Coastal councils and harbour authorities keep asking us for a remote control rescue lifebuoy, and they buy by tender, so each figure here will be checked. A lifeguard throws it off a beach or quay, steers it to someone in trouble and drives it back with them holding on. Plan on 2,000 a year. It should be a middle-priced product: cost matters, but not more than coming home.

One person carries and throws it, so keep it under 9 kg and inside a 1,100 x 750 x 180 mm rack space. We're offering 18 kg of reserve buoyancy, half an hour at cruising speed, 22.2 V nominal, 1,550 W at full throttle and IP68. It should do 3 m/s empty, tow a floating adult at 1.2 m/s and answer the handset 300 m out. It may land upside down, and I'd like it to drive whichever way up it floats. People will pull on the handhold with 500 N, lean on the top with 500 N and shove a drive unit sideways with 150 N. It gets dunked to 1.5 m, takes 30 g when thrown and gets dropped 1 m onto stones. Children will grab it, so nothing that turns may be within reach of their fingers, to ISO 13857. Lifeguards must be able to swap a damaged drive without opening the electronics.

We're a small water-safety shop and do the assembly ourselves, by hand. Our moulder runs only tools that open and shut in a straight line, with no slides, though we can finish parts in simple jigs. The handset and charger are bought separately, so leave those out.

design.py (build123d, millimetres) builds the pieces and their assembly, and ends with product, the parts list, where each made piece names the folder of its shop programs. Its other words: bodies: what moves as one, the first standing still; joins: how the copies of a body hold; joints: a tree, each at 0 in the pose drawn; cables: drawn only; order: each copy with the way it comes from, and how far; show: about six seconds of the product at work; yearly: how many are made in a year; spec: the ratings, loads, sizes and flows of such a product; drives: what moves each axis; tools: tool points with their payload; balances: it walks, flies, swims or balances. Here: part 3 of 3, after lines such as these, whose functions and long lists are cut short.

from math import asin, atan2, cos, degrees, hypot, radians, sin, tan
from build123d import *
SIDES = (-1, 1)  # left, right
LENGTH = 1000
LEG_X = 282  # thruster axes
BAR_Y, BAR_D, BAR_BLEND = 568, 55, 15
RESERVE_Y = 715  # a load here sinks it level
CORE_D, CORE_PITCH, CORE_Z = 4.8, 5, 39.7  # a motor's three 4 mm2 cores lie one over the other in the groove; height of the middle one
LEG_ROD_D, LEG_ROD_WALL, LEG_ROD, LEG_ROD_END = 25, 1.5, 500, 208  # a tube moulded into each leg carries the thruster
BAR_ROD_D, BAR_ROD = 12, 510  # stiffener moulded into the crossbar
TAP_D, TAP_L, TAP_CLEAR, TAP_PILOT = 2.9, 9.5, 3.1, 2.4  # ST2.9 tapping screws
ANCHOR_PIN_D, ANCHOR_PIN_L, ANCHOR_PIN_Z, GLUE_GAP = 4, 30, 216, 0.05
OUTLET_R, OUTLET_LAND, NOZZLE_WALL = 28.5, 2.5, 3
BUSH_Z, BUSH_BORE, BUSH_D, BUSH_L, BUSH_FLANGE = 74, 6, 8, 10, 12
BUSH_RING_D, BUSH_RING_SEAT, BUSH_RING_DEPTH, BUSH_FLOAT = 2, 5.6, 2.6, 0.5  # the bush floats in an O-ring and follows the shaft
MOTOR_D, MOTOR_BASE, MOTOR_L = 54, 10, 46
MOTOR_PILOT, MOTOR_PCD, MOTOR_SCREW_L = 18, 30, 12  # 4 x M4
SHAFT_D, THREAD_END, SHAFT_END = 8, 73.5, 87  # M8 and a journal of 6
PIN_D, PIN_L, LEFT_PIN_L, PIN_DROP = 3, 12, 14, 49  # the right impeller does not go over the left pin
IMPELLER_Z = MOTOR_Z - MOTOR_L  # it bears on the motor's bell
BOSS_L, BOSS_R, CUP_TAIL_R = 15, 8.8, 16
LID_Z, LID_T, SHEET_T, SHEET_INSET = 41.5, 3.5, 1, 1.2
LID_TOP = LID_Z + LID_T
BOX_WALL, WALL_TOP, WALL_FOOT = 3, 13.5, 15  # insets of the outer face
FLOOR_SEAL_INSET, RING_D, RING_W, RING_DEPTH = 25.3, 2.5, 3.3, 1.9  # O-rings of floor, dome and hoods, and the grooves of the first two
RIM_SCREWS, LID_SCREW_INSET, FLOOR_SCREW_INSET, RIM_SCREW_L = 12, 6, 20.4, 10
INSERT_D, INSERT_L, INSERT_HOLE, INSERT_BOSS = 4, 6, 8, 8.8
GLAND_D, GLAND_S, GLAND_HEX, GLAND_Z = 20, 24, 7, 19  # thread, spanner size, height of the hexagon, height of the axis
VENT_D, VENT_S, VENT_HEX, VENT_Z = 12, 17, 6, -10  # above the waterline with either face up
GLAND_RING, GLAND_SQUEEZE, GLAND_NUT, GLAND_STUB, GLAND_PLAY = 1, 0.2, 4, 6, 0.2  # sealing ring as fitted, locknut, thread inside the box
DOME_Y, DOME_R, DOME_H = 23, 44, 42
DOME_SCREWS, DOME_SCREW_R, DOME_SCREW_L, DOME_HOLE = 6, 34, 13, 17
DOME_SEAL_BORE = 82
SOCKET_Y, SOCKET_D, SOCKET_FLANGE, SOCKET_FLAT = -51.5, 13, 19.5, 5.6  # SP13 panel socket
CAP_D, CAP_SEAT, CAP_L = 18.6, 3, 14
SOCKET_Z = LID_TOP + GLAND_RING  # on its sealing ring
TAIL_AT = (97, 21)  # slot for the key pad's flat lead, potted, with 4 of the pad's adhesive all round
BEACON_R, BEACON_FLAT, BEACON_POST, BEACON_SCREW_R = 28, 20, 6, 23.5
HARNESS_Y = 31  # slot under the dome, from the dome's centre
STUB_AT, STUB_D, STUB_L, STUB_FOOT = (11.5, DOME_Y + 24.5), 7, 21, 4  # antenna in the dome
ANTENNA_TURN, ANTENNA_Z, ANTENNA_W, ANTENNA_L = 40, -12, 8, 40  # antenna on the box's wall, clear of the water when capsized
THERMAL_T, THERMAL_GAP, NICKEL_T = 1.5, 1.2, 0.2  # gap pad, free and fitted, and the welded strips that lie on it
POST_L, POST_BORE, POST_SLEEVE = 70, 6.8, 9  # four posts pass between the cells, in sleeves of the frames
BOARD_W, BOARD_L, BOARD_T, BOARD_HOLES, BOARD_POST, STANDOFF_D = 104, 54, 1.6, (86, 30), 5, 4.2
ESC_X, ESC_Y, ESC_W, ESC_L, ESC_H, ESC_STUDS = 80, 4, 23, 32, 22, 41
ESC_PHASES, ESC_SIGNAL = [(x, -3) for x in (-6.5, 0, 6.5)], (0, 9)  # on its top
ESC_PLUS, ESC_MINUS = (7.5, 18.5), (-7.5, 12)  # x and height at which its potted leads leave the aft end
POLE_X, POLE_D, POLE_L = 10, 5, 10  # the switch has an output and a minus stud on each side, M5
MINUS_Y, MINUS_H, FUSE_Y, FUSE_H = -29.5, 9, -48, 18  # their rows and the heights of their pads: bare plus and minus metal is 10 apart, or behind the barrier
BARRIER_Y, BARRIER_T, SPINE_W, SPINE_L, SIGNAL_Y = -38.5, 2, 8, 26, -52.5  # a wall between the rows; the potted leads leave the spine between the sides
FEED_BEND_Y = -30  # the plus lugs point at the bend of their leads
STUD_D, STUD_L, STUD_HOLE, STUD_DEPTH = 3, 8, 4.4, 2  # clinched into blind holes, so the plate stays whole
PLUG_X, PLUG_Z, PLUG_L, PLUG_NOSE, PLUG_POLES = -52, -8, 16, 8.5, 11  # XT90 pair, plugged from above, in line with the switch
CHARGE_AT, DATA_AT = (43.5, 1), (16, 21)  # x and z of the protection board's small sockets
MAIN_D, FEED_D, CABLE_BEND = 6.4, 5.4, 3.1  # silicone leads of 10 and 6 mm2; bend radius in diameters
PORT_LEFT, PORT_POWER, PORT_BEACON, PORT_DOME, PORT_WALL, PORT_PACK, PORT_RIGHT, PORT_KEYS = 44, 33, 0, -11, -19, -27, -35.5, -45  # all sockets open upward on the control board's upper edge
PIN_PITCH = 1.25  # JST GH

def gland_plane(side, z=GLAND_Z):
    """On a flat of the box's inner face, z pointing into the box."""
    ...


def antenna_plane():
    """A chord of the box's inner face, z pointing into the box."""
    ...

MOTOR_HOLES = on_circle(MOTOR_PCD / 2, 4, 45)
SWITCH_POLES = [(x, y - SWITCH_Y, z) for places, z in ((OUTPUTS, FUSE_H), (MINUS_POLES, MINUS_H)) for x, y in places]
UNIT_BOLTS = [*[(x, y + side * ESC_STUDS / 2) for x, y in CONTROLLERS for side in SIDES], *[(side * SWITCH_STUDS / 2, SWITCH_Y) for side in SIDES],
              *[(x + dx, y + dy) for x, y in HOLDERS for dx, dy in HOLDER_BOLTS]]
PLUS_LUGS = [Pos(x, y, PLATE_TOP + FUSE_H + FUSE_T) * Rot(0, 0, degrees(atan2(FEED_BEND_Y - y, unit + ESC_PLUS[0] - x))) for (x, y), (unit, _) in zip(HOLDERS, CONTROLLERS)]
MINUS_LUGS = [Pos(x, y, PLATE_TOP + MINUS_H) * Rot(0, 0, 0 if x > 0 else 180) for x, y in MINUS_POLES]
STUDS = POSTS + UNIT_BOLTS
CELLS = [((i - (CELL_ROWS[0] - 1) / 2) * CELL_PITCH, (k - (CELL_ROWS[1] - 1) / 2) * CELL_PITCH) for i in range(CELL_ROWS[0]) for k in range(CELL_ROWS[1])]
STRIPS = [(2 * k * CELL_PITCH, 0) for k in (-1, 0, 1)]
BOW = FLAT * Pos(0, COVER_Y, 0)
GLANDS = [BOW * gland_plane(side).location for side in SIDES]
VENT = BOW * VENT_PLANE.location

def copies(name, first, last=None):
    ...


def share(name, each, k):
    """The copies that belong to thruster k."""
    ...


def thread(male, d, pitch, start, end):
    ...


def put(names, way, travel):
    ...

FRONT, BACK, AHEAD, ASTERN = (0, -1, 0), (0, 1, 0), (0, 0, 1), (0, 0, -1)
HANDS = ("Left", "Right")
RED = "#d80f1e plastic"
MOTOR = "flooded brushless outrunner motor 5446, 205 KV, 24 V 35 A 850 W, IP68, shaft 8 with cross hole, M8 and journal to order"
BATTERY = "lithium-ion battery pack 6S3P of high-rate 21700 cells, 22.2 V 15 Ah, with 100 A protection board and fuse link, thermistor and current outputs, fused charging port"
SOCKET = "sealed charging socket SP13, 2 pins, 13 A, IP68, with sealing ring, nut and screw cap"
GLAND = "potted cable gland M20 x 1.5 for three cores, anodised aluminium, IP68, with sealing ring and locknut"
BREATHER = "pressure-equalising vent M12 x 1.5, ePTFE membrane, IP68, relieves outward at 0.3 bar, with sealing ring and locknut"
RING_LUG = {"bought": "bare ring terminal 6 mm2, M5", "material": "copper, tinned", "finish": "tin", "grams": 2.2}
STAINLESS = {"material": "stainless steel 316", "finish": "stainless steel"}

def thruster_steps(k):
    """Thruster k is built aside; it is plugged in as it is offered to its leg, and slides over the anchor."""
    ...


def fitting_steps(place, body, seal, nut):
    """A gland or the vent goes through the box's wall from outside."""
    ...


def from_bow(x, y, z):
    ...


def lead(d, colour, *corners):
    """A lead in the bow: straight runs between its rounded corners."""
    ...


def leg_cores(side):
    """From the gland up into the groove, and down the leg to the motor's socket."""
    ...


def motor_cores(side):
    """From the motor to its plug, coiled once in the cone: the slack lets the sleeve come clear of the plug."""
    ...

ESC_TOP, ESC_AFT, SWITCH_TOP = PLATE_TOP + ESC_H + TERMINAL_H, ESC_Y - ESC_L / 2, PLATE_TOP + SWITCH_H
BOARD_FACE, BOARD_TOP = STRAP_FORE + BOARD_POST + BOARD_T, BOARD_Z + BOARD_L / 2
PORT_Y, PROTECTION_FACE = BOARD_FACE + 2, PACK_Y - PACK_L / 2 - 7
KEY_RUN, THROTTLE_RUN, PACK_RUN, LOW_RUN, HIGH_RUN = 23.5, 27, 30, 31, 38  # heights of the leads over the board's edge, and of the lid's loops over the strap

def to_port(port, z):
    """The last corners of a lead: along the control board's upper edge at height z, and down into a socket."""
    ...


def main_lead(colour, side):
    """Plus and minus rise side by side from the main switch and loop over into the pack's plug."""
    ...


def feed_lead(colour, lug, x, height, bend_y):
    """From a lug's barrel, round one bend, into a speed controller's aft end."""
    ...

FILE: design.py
def controller_leads(side):
    """Plus from its fuse, minus from the main switch, three phases and the signal of one speed controller."""
    x, plane, k, signal = side * ESC_X, gland_plane(side), SIDES.index(side), ESC_Y + ESC_SIGNAL[1]
    tips = [plane.offset(GLAND_STUB).origin + Vector(0, 0, n * CORE_PITCH) for n in (-1, 0, 1)]
    return [
        feed_lead("red", PLUS_LUGS[k], x + ESC_PLUS[0], ESC_PLUS[1], FEED_BEND_Y),
        feed_lead("black", MINUS_LUGS[k], x + ESC_MINUS[0], ESC_MINUS[1], MINUS_Y),
        *[lead(CORE_D, "#7a2014", tip, tip + plane.z_dir * (CABLE_BEND * CORE_D + 1 + n * CORE_PITCH), (x - side * dx, ESC_Y + dy, ESC_TOP)) for n, (tip, (dx, dy)) in enumerate(zip(tips, ESC_PHASES))],
        lead(2, "white", (x, signal, ESC_TOP), (x, signal, THROTTLE_RUN), (side * 71, 45, THROTTLE_RUN), *to_port(PORT_RIGHT if side > 0 else PORT_LEFT, THROTTLE_RUN))]


def beacon_lead(pin, colour):
    """One of the seven wires between the two boards' sockets, through the slot under the dome; its loop lets the lid lift.
    The harness lies flat: pin n of the beacon board meets pin 8 - n of the control board, which carries the same net."""
    x, top, slot = PORT_BEACON + (4 - pin) * PIN_PITCH, LID_TOP + BEACON_POST + BOARD_T + 2, DOME_Y + HARNESS_Y
    return lead(0.9, colour, (x, DOME_Y + BEACON_FLAT, top), (x, slot, top), (x, slot, HIGH_RUN), (x, 5, HIGH_RUN), (x, 5, LOW_RUN), (x, PORT_Y, LOW_RUN), (x, PORT_Y, BOARD_TOP))


TETHER_Z = SOCKET_Z + CAP_SEAT + CAP_L + 0.8
CABLES = [
    main_lead("red", -1), main_lead("black", 1),
    *controller_leads(-1), *controller_leads(1), *leg_cores(-1), *leg_cores(1), *motor_cores(-1), *motor_cores(1),
    lead(2.2, "grey", (0, SIGNAL_Y, SWITCH_TOP), (0, SIGNAL_Y, -4), (-58, -57, -4), (-66, -30, PACK_RUN), (-62, 44, PACK_RUN), *to_port(PORT_POWER, PACK_RUN)),
    lead(2.2, "blue", (DATA_AT[0], PROTECTION_FACE + 3, DATA_AT[1] + 4), (DATA_AT[0], PROTECTION_FACE + 3, 32.5), (56, -26, PACK_RUN), (62, 44, PACK_RUN), *to_port(PORT_PACK, PACK_RUN)),
    lead(3, "orange", (0, SOCKET_Y, SOCKET_Z - 17), (0, SOCKET_Y, 19.5), (68, -50, 19.5), (68, -50, 0), (CHARGE_AT[0], -48, CHARGE_AT[1]), (CHARGE_AT[0], PROTECTION_FACE, CHARGE_AT[1])),
    *[beacon_lead(pin, colour) for pin, colour in enumerate(("red", "black", "yellow", "green", "blue", "white", "orange"), 1)],
    lead(1, "white", (*TAIL_AT, LID_TOP), (*TAIL_AT, 30), (90, 26, 27), (90, 26, -5), (84, 32, -5), (84, 32, KEY_RUN), (68, 49, KEY_RUN), *to_port(PORT_KEYS, KEY_RUN)),  # the key pad's flat lead
    lead(1.1, "black", (*STUB_AT, LID_Z), (*STUB_AT, HIGH_RUN), (-PORT_DOME, 0, HIGH_RUN), (-PORT_DOME, 0, LOW_RUN), (-PORT_DOME, PORT_Y, LOW_RUN), (-PORT_DOME, PORT_Y, BOARD_TOP + 1)),
    lead(1.1, "black", antenna_plane().offset(1).origin, (68, 51, ANTENNA_Z), (54, 60, 12), (48, 61, THROTTLE_RUN), (26, 61, THROTTLE_RUN), (-PORT_WALL, PORT_Y, THROTTLE_RUN), (-PORT_WALL, PORT_Y, BOARD_TOP + 1)),
    lead(1.2, "black", (-1.6, SOCKET_Y, TETHER_Z), (-17, SOCKET_Y - 2, TETHER_Z), (-18, SOCKET_Y - 5, SOCKET_Z + 1.5), (-9.6, SOCKET_Y - 2, SOCKET_Z + 1.5)),  # the cap's tether
]

product = {
    "name": "Remote-controlled rescue lifebuoy",
    "yearly": 2000,
    "pieces": {
        "Hull": {"folder": "hull", "material": "foam", "finish": "#e8102a plastic"},  # EPP of 80 g/l, 1.7 kg, counted as a denser foam
        "Anchor": {"folder": "anchor", "material": "PA6-GF30", "finish": "black plastic"},
        "Thruster housing": {"folder": "thruster_housing", "material": "ASA", "finish": RED},
        "Duct liner": {"folder": "duct_liner", "material": "ASA", "finish": "black plastic"},
        "Nozzle": {"folder": "nozzle", "material": "ASA", "finish": RED},
        "Outlet guard": {"folder": "outlet_guard", "material": "ASA", "finish": "black plastic"},
        "Left impeller": {"folder": "left_impeller", "material": "PA6-GF30", "finish": "#d8d6d0 plastic"},
        "Right impeller": {"folder": "right_impeller", "material": "PA6-GF30", "finish": "#d8d6d0 plastic"},
        "Box": {"folder": "box", "material": "ASA", "finish": RED},
        "Lid": {"folder": "lid", "material": "ASA", "finish": RED},
        "Dome": {"folder": "dome", "material": "PC", "finish": "#c40a16 plastic"},  # translucent, so the lamps shine through
        "Face sheet": {"folder": "face_sheet", "material": "PC", "finish": "#0b0d10 plastic"},
        "Heat plate": {"folder": "heat_plate", "material": "aluminium 5052-H32", "finish": "anodised aluminium"},
        "Skid": {"folder": "skid", "material": "aluminium 5052-H32", "finish": "anodised aluminium"},
        "Battery strap": {"folder": "battery_strap", "material": "aluminium 5052-H32", "finish": "aluminium"},
        "Control board": {"folder": "control_board", "material": "FR4", "finish": "green"},
        "Beacon board": {"folder": "beacon_board", "material": "FR4", "finish": "green"},

        "Leg rod": {"bought": f"pultruded glass-fibre epoxy tube for 160 C, {LEG_ROD_D} x {LEG_ROD_WALL} x {LEG_ROD}, plugged at one end", "material": "glass-fibre composite", "finish": "white plastic", "grams": 108},
        "Crossbar rod": {"bought": f"pultruded glass-fibre epoxy rod for 160 C, {BAR_ROD_D} x {BAR_ROD}", "material": "glass-fibre composite", "finish": "white plastic", "grams": 110},
        "Motor socket": {"bought": "sealed flange socket, 3 poles, 40 A, keyed, IP68, potted on its cores", "material": "PA6", "finish": "black plastic", "grams": 11},
        "Motor plug": {"bought": "sealed cable plug, 3 poles, 40 A, keyed, IP68, crimp contacts with wire seals", "material": "PA6", "finish": "black plastic", "grams": 11},
        "Motor base": {"bought": MOTOR, "material": "aluminium 6061", "finish": "black anodised", "grams": 70,
                       "threads": [thread(False, 4, 0.7, (x, y, 0), (x, y, 0.5 - MOTOR_BASE)) for x, y in MOTOR_HOLES]},
        "Motor stator": {"bought": MOTOR, "material": "epoxy-coated copper on silicon steel", "finish": "copper", "grams": 165},
        "Motor rotor": {"bought": MOTOR, "material": "stainless steel 316 with neodymium magnets", "finish": "blackened steel", "grams": 205,
                        "threads": [thread(True, SHAFT_D, 1.25, (0, 0, 3 - MOTOR_L - BOSS_L), (0, 0, -THREAD_END))]},
        "Motor bearing outer ring": {"bought": MOTOR, **STAINLESS, "grams": 2.6},
        "Motor bearing inner ring": {"bought": MOTOR, **STAINLESS, "grams": 1.4},
        "Tail bush": {"bought": "flanged plain bush 6 x 8 x 10, flange 12, plastic", "material": "acetal", "finish": "dark grey plastic", "grams": 0.4},
        "Bush ring": {"bought": f"ORING {BUSH_D}x{BUSH_RING_D}", "material": "silicone"},
        "Hood seal": {"bought": f"ORING {MOTOR_D}x{RING_D}", "material": "silicone"},
        "Thermal pad": {"bought": f"soft silicone gap pad {THERMAL_T} thick, glass-reinforced, 3 W/mK, 6 kV, adhesive on one side, die-cut", "material": "silicone", "finish": "light grey rubber", "grams": 34},
        "Battery cell": {"bought": BATTERY, "material": "lithium-ion cell", "finish": "#3d7fc4 plastic", "grams": 71},
        "Battery strip": {"bought": BATTERY, "material": "nickel-plated copper", "finish": "nickel", "grams": 4},
        "Battery frame": {"bought": BATTERY, "material": "PC-ABS V0", "finish": "black plastic", "grams": 61},
        "Battery foot frame": {"bought": BATTERY, "material": "PC-ABS V0", "finish": "black plastic", "grams": 35},
        "Battery protection board": {"bought": BATTERY, "material": "FR4", "finish": "green", "grams": 70},
        "Battery plug": {"bought": "XT90 battery plug, keyed, 90 A", "material": "PA6", "finish": "yellow plastic", "grams": 8},
        "Speed controller": {"bought": "potted brushless speed controller 6S 60 A, reversible, with 6 mm2 supply leads and 3.5 mm phase sockets, aluminium case", "material": "aluminium", "finish": "blue anodised", "grams": 45},
        "Main switch": {"bought": "solid-state main switch 30 V 100 A with soft start and fused 1 A tap, 10 mm2 input leads, M5 output and minus studs between barriers, potted on an aluminium base",
                        "material": "PBT-GF30", "finish": "black plastic", "grams": 55, "threads": [thread(True, POLE_D, 0.8, (x, y, z), (x, y, z + POLE_L)) for x, y, z in SWITCH_POLES]},
        "Fuse holder": {"bought": "insulated terminal post M5, 100 A, bolt-down", "material": "PBT-GF30", "finish": "black plastic", "grams": 7,
                        "threads": [thread(True, POLE_D, 0.8, (0, 0, FUSE_H), (0, 0, FUSE_H + POLE_L))]},
        "Fuse": {"bought": "MIDI fuse 50 A 32 V, bolt-down", "material": "tinned copper", "finish": "white plastic", "grams": 4},
        "Plus lug": RING_LUG,
        "Minus lug": RING_LUG,
        "Key pad": {"bought": "sealed membrane switch, on key and off key, 30 V 50 mA, self-adhesive, flat five-way lead with JST GH plug", "material": "PET", "finish": "#e39a3b plastic", "grams": 1},
        "Radio antenna": {"bought": "flexible antenna 868 MHz, self-adhesive, with lead and right-angle MMCX plug", "material": "PET", "finish": "black plastic", "grams": 1},
        "Dome antenna": {"bought": f"helical stub antenna 868 MHz, {STUB_D} x {STUB_L}, with lead and right-angle MMCX plug", "material": "ABS", "finish": "black plastic", "grams": 2},
        "Socket seal": {"bought": SOCKET, "material": "silicone", "finish": "black rubber", "grams": 0.2},
        "Charging socket": {"bought": SOCKET, "material": "PA6", "finish": "black plastic", "grams": 6,
                            "threads": [thread(True, SOCKET_D, 1, (0, 0, 0), (0, 0, -14)), thread(True, SOCKET_D, 1, (0, 0, CAP_SEAT), (0, 0, CAP_SEAT + 10))]},
        "Socket nut": {"bought": SOCKET, "material": "PA6", "finish": "black plastic", "grams": 0.5, "threads": [thread(False, SOCKET_D, 1, (0, 0, 0), (0, 0, 3))]},
        "Socket cap": {"bought": SOCKET, "material": "PA6", "finish": "#1565c8 plastic", "grams": 2.5, "threads": [thread(False, SOCKET_D, 1, (0, 0, 0), (0, 0, CAP_L - 2.5))]},
        "Gland body": {"bought": GLAND, "material": "aluminium 6061", "finish": "black anodised", "grams": 12, "threads": [thread(True, GLAND_D, 1.5, (0, 0, -BOX_WALL - GLAND_RING), (0, 0, GLAND_STUB))]},
        "Gland seal": {"bought": GLAND, "material": "silicone", "finish": "black rubber", "grams": 0.2},
        "Gland locknut": {"bought": GLAND, "material": "aluminium 6061", "finish": "black anodised", "grams": 2, "threads": [thread(False, GLAND_D, 1.5, (0, 0, 0), (0, 0, GLAND_NUT))]},
        "Vent": {"bought": BREATHER, "material": "PA6", "finish": "black plastic", "grams": 2.2, "threads": [thread(True, VENT_D, 1.5, (0, 0, -BOX_WALL - GLAND_RING), (0, 0, GLAND_STUB))]},
        "Vent seal": {"bought": BREATHER, "material": "silicone", "finish": "black rubber", "grams": 0.2},
        "Vent locknut": {"bought": BREATHER, "material": "PA6", "finish": "black plastic", "grams": 0.6, "threads": [thread(False, VENT_D, 1.5, (0, 0, 0), (0, 0, GLAND_NUT))]},
        "Floor seal": {"bought": f"silicone O-ring 162 x {RING_D}", "material": "silicone", "finish": "black rubber", "grams": 3},
        "Lid seal": {"bought": "silicone O-ring 188 x 3", "material": "silicone", "finish": "black rubber", "grams": 5},
        "Dome seal": {"bought": f"ORING {DOME_SEAL_BORE}x{RING_D}", "material": "silicone"},
        "Post": {"bought": f"hexagon standoff M3 x {POST_L}, female-female, 5.5 across flats, aluminium", "material": "aluminium", "finish": "aluminium", "grams": 4.6,
                 "threads": [thread(False, 3, 0.5, (0, 0, 0), (0, 0, 10)), thread(False, 3, 0.5, (0, 0, POST_L), (0, 0, POST_L - 10))]},
        # Machine screws and posts are locked by a nylon patch
        "Socket screw": {"bought": f"TAPPING {TAP_D}x{TAP_L}", **STAINLESS},
        "Sleeve screw": {"bought": f"TAPPING {TAP_D}x{TAP_L}", **STAINLESS},
        "Nozzle screw": {"bought": f"TAPPING {TAP_D}x{TAP_L}", **STAINLESS},
        "Dome screw": {"bought": f"TAPPING {TAP_D}x{DOME_SCREW_L}", **STAINLESS},
        "Beacon screw": {"bought": "TAPPING 2.2x6.5", **STAINLESS},
        "Motor screw": {"bought": f"ISO4762 M4x{MOTOR_SCREW_L}", **STAINLESS},
        "Motor washer": {"bought": "large washer ISO7093 M4, 12 x 1, stainless steel", **STAINLESS, "grams": 0.8},
        "Left drive pin": {"bought": f"ISO2338 {PIN_D}x{LEFT_PIN_L}", **STAINLESS},
        "Right drive pin": {"bought": f"ISO2338 {PIN_D}x{PIN_L}", **STAINLESS},
        "Anchor pin": {"bought": f"ISO2338 {ANCHOR_PIN_D}x{ANCHOR_PIN_L}", **STAINLESS},
        "Impeller washer": {"bought": "ISO7089 M8", **STAINLESS},
        "Impeller nut": {"bought": "ISO7040 M8", **STAINLESS},
        "Lid screw": {"bought": f"ISO10642 M3x{RIM_SCREW_L}", **STAINLESS},
        "Floor screw": {"bought": f"ISO7380 M3x{RIM_SCREW_L}", **STAINLESS},
        "Lid insert": {"bought": f"INSERT M3x{INSERT_L}", **STAINLESS},
        "Floor insert": {"bought": f"INSERT M3x{INSERT_L}", **STAINLESS},
        "Stud": {"bought": f"concealed-head clinch stud M3 x {STUD_L}, for a blind hole {STUD_HOLE} x {STUD_DEPTH}", **STAINLESS, "grams": 0.6,
                 "threads": [thread(True, STUD_D, 0.5, (0, 0, 0), (0, 0, STUD_L))]},
        "Fuse nut": {"bought": "ISO7040 M5", **STAINLESS},
        "Minus nut": {"bought": "ISO7040 M5", **STAINLESS},
        "Stud nut": {"bought": "ISO10511 M3", **STAINLESS},
        "Strap screw": {"bought": "ISO7045 M3x12", **STAINLESS},
        "Board standoff": {"bought": f"STANDOFF M3x{BOARD_POST}", **STAINLESS},
        "Board screw": {"bought": "ISO7045 M3x5", **STAINLESS},
    },
    "bodies": {
        "hull": ["Hull-1"],
        **{f"{hand.lower()} rotor": [f"Motor rotor-{k}", *share("Motor bearing inner ring", 2, k), f"{hand} drive pin-1", f"{hand} impeller-1", f"Impeller washer-{k}", f"Impeller nut-{k}"]
           for k, hand in enumerate(HANDS, 1)},
    },
    "joins": [
        *[["Hull-1", rod, "overmould"] for rod in (*copies("Leg rod", 2), "Crossbar rod-1")],
        *[[f"Bush ring-{k}", f"{name}-{k}", "press"] for k in (1, 2) for name in ("Tail bush", "Nozzle")],  # the ring is squeezed 20% between them
        *[[f"Hood seal-{k}", f"{name}-{k}", "press"] for k in (1, 2) for name in ("Motor base", "Duct liner")],  # likewise
        *[[name, "Box-1", "press"] for name in copies("Lid insert", RIM_SCREWS) + copies("Floor insert", RIM_SCREWS)],  # knurled and melted in
        *[[name, "Heat plate-1", "press"] for name in copies("Stud", len(STUDS))],  # clinched
        *[[name, "Battery strap-1", "press"] for name in copies("Board standoff", 4)],  # clinched
        *[[f"Anchor-{k}", f"{name}-{k}", "glue"] for k in (1, 2) for name in ("Leg rod", "Anchor pin")],  # epoxy, which also seals the tube
        ["Battery plug-1", "Battery protection board-1", "press"],  # plugged by hand and held by its sprung contacts
        *[[f"Motor plug-{k}", f"Motor socket-{k}", "press"] for k in (1, 2)],  # plugged by hand and held by its seal and contacts
        ["Battery protection board-1", "Battery frame-1", "glue"], ["Dome antenna-1", "Lid-1", "glue"],
        ["Thermal pad-1", "Heat plate-1", "glue"], ["Radio antenna-1", "Box-1", "glue"],  # self-adhesive
        *[[name, "Lid-1", "glue"] for name in ("Face sheet-1", "Key pad-1")],  # self-adhesive
    ],
    "joints": [{"name": f"{hand.lower()} thruster", "type": "hinge", "on": "hull", "moves": f"{hand.lower()} rotor", "at": [side * LEG_X, 0, IMPELLER_Z], "axis": [0, 0, 1]}
               for hand, side in zip(HANDS, SIDES)],
    # Direct drive: 205 KV gives 0.047 N m an ampere, so 1.1 N m at 24 A, 1.6 N m at 35 A, and 5,200 rpm unloaded on a full pack.
    # Empty, the deck-side slots stand out of the water; the liner's hood shuts them off, and each pump draws from 15 or more under the surface.
    # The impeller's axis lies under water, so it primes itself as a water jet does; the throttle is ramped up as the craft gathers way.
    # It is launched deck up: capsized, it drives only once a casualty's weight sinks the intakes.
    "drives": [{"joint": f"{hand.lower()} thruster", "by": [f"Motor stator-{k}", f"Motor rotor-{k}"], "rated": 1.1, "peak": 1.6, "speed": 31000, "brake": False}
               for k, hand in enumerate(HANDS, 1)],
    "tools": [{"on": "Hull-1", "at": [0, 0, RESERVE_Y], "payload_kg": 18}],  # all the reserve buoyancy, at its centre; on the crossbar alone 8 kg trim it 11 degrees, and 10 stand it on end
    "balances": True,
    # Pack, 21 to 25.2 V, 100 A: XT90 plug > main switch (10 mm2, potted in) > a 50 A fuse on each output stud > speed controller (6 mm2 with ring lugs, 35 A),
    # and back by a minus stud of its own; plus and minus run as pairs.
    # Each motor: three cores of 4 mm2 from its controller through gland and groove to a sealed plug under the sleeve; no brake, no encoder.
    # Control board: fused pack voltage by the main switch's signal lead; makes 5 V 1 A (lamps) and 3.3 V 0.3 A (processor, radio, motion sensor).
    # Its sockets: main switch, two throttle leads, key pad, pack (temperature, current), beacon board (satellite receiver, compass, lamps), two antennas.
    # The pack's temperature throttles the drives back before its protection trips; its current corrects the compass.
    # Stop: the off key pulls the main switch's enable low at once, without the processor, which cuts both drives. A flip-flop keeps them off
    # until they are armed anew from the handset or the on key. Held for about 2 s, the key also drops the power latch, again without the processor.
    # The radio takes the dome's antenna when upright, and the one on the box's wall when capsized.
    # Charging: 25.2 V 4 A from the capped socket to the pack's protection board.
    "cables": CABLES,
    "order": [
        {"put": [*copies("Leg rod", 2), "Crossbar rod-1"]},
        put("Hull-1", FRONT, 80),  # not slid on, but moulded round the rods
        put(copies("Anchor", 2), ASTERN, 70),
        *[put(name, (side, 0, 0), 65) for name, side in zip(copies("Anchor pin", 2), SIDES)],
        {"group": "box", "steps": [
            {"put": ["Box-1"]},
            put(copies("Lid insert", RIM_SCREWS), FRONT, 15),
            put(copies("Floor insert", RIM_SCREWS), BACK, 15),
            *fitting_steps(VENT, "Vent-1", "Vent seal-1", "Vent locknut-1"),
            *[step for k, place in enumerate(GLANDS, 1) for step in fitting_steps(place, f"Gland body-{k}", f"Gland seal-{k}", f"Gland locknut-{k}")],  # with their cores
            put("Radio antenna-1", (BOW * antenna_plane().location).z_axis.direction, 20)]},
        put("@box", FRONT, 110),  # the cores drop into the grooves with it, and are then pressed home along the legs
        *thruster_steps(1),
        *thruster_steps(2),
        {"group": "floor", "steps": [
            {"put": ["Heat plate-1"]},
            put(copies("Stud", len(STUDS)), FRONT, 20),
            put(copies("Post", 4), FRONT, 20),
            put([*copies("Speed controller", 2), "Main switch-1", *copies("Fuse holder", 2)], FRONT, 80),
            put(copies("Stud nut", len(UNIT_BOLTS)), FRONT, 80),
            put(copies("Minus lug", 2), FRONT, 60),
            put(copies("Minus nut", 2), FRONT, 60),
            put("Thermal pad-1", FRONT, 80)]},
        put("Floor seal-1", BACK, 20),
        put("@floor", BACK, 90),
        put("Skid-1", BACK, 20),
        put(copies("Floor screw", RIM_SCREWS), BACK, 20),
        put(copies("Fuse", 2), FRONT, 90),
        put(copies("Plus lug", 2), FRONT, 90),
        put(copies("Fuse nut", 4), FRONT, 90),  # then the cores are plugged into the controllers
        put([*copies("Battery cell", len(CELLS)), *copies("Battery strip", len(STRIPS)), "Battery frame-1", "Battery foot frame-1", "Battery protection board-1"], FRONT, 110),
        {"group": "strap", "steps": [
            {"put": ["Battery strap-1"]},
            put(copies("Board standoff", 4), ASTERN, 20),
            put("Control board-1", AHEAD, 20),
            put(copies("Board screw", 4), AHEAD, 20)]},

        put("@strap", FRONT, 100),
        put(copies("Strap screw", 4), FRONT, 40),  # then the box's signal and antenna leads are plugged in from above
        {"put": ["Battery plug-1"], "path": [[0, -PLUG_NOSE - 1, 0], [-PLUG_X / 2, -PLUG_NOSE, 0], [0, -50, 0]]},  # last, once all bare metal is bolted down
        {"group": "lid", "steps": [
            {"put": ["Lid-1"]},
            put("Beacon board-1", FRONT, 20),
            put(copies("Beacon screw", 3), FRONT, 20),
            put("Dome antenna-1", FRONT, 20),
            put("Dome seal-1", FRONT, 20),
            put("Dome-1", FRONT, 30),
            put(copies("Dome screw", DOME_SCREWS), BACK, 20),
            put(["Charging socket-1", "Socket seal-1"], FRONT, 30),
            put("Socket nut-1", BACK, 20),
            put("Socket cap-1", FRONT, 20),
            put("Key pad-1", FRONT, 20)]},
        put("Lid seal-1", FRONT, 20),
        put("@lid", FRONT, 40),  # its four leads are plugged in while it stands on edge over the box
        put(copies("Lid screw", RIM_SCREWS), FRONT, 25),
        put("Face sheet-1", FRONT, 55),
    ],
    "show": [
        {"light": True, "seconds": 0.5},
        {"move": {"left thruster": -1080, "right thruster": 1080}, "seconds": 2, "steady": True},
        {"move": {"left thruster": -1620, "right thruster": 540}, "seconds": 1.2},
        {"move": {"left thruster": -1260, "right thruster": 180}, "seconds": 0.8},
        {"move": {"left thruster": -2160, "right thruster": 1080}, "seconds": 1.8, "steady": True},
    ],
    "spec": {
        "size": [680, 151, LENGTH],
        "grams": 7250,
        "volts": 22.2, "watts": 1550, "ip": 68, "run_hours": 0.5,  # power at full throttle, running time at cruising speed
        "flows": [{"of": "sea water", "bar": 0.5, "in": [side * LEG_X, 45, 165], "out": [side * LEG_X + 10, 0, 4], "bore": 4} for side in SIDES],
        "loads": [{"on": "Hull-1", "newtons": 200, "way": list(ASTERN), "at": [0, 0, BAR_Y]},  # a casualty towed by both thrusters
                  {"on": "Hull-1", "newtons": 500, "way": list(BACK), "at": [0, 0, BAR_Y]},  # a casualty's pull on the crossbar
                  {"on": "Nozzle-1", "newtons": 150, "way": list(BACK), "at": [-LEG_X, -OUTLET_R, 5]},  # a hand on a thruster's end
                  {"on": "Dome-1", "newtons": 500, "way": list(BACK), "at": list(from_bow(0, DOME_Y, LID_TOP + DOME_H))},  # a casualty leans on the dome
                  *[{"on": "Battery frame-1", "newtons": 430, "way": list(way)} for way in (AHEAD, FRONT)],  # 30 g when thrown in
                  {"on": "Left impeller-1", "newtons": 98, "way": list(AHEAD), "at": [-LEG_X, 0, IMPELLER_Z]},  # the right one is its mirror image
                  {"in": "Box-1", "bar": 0.15}],  # 1.5 m under water
    },
}
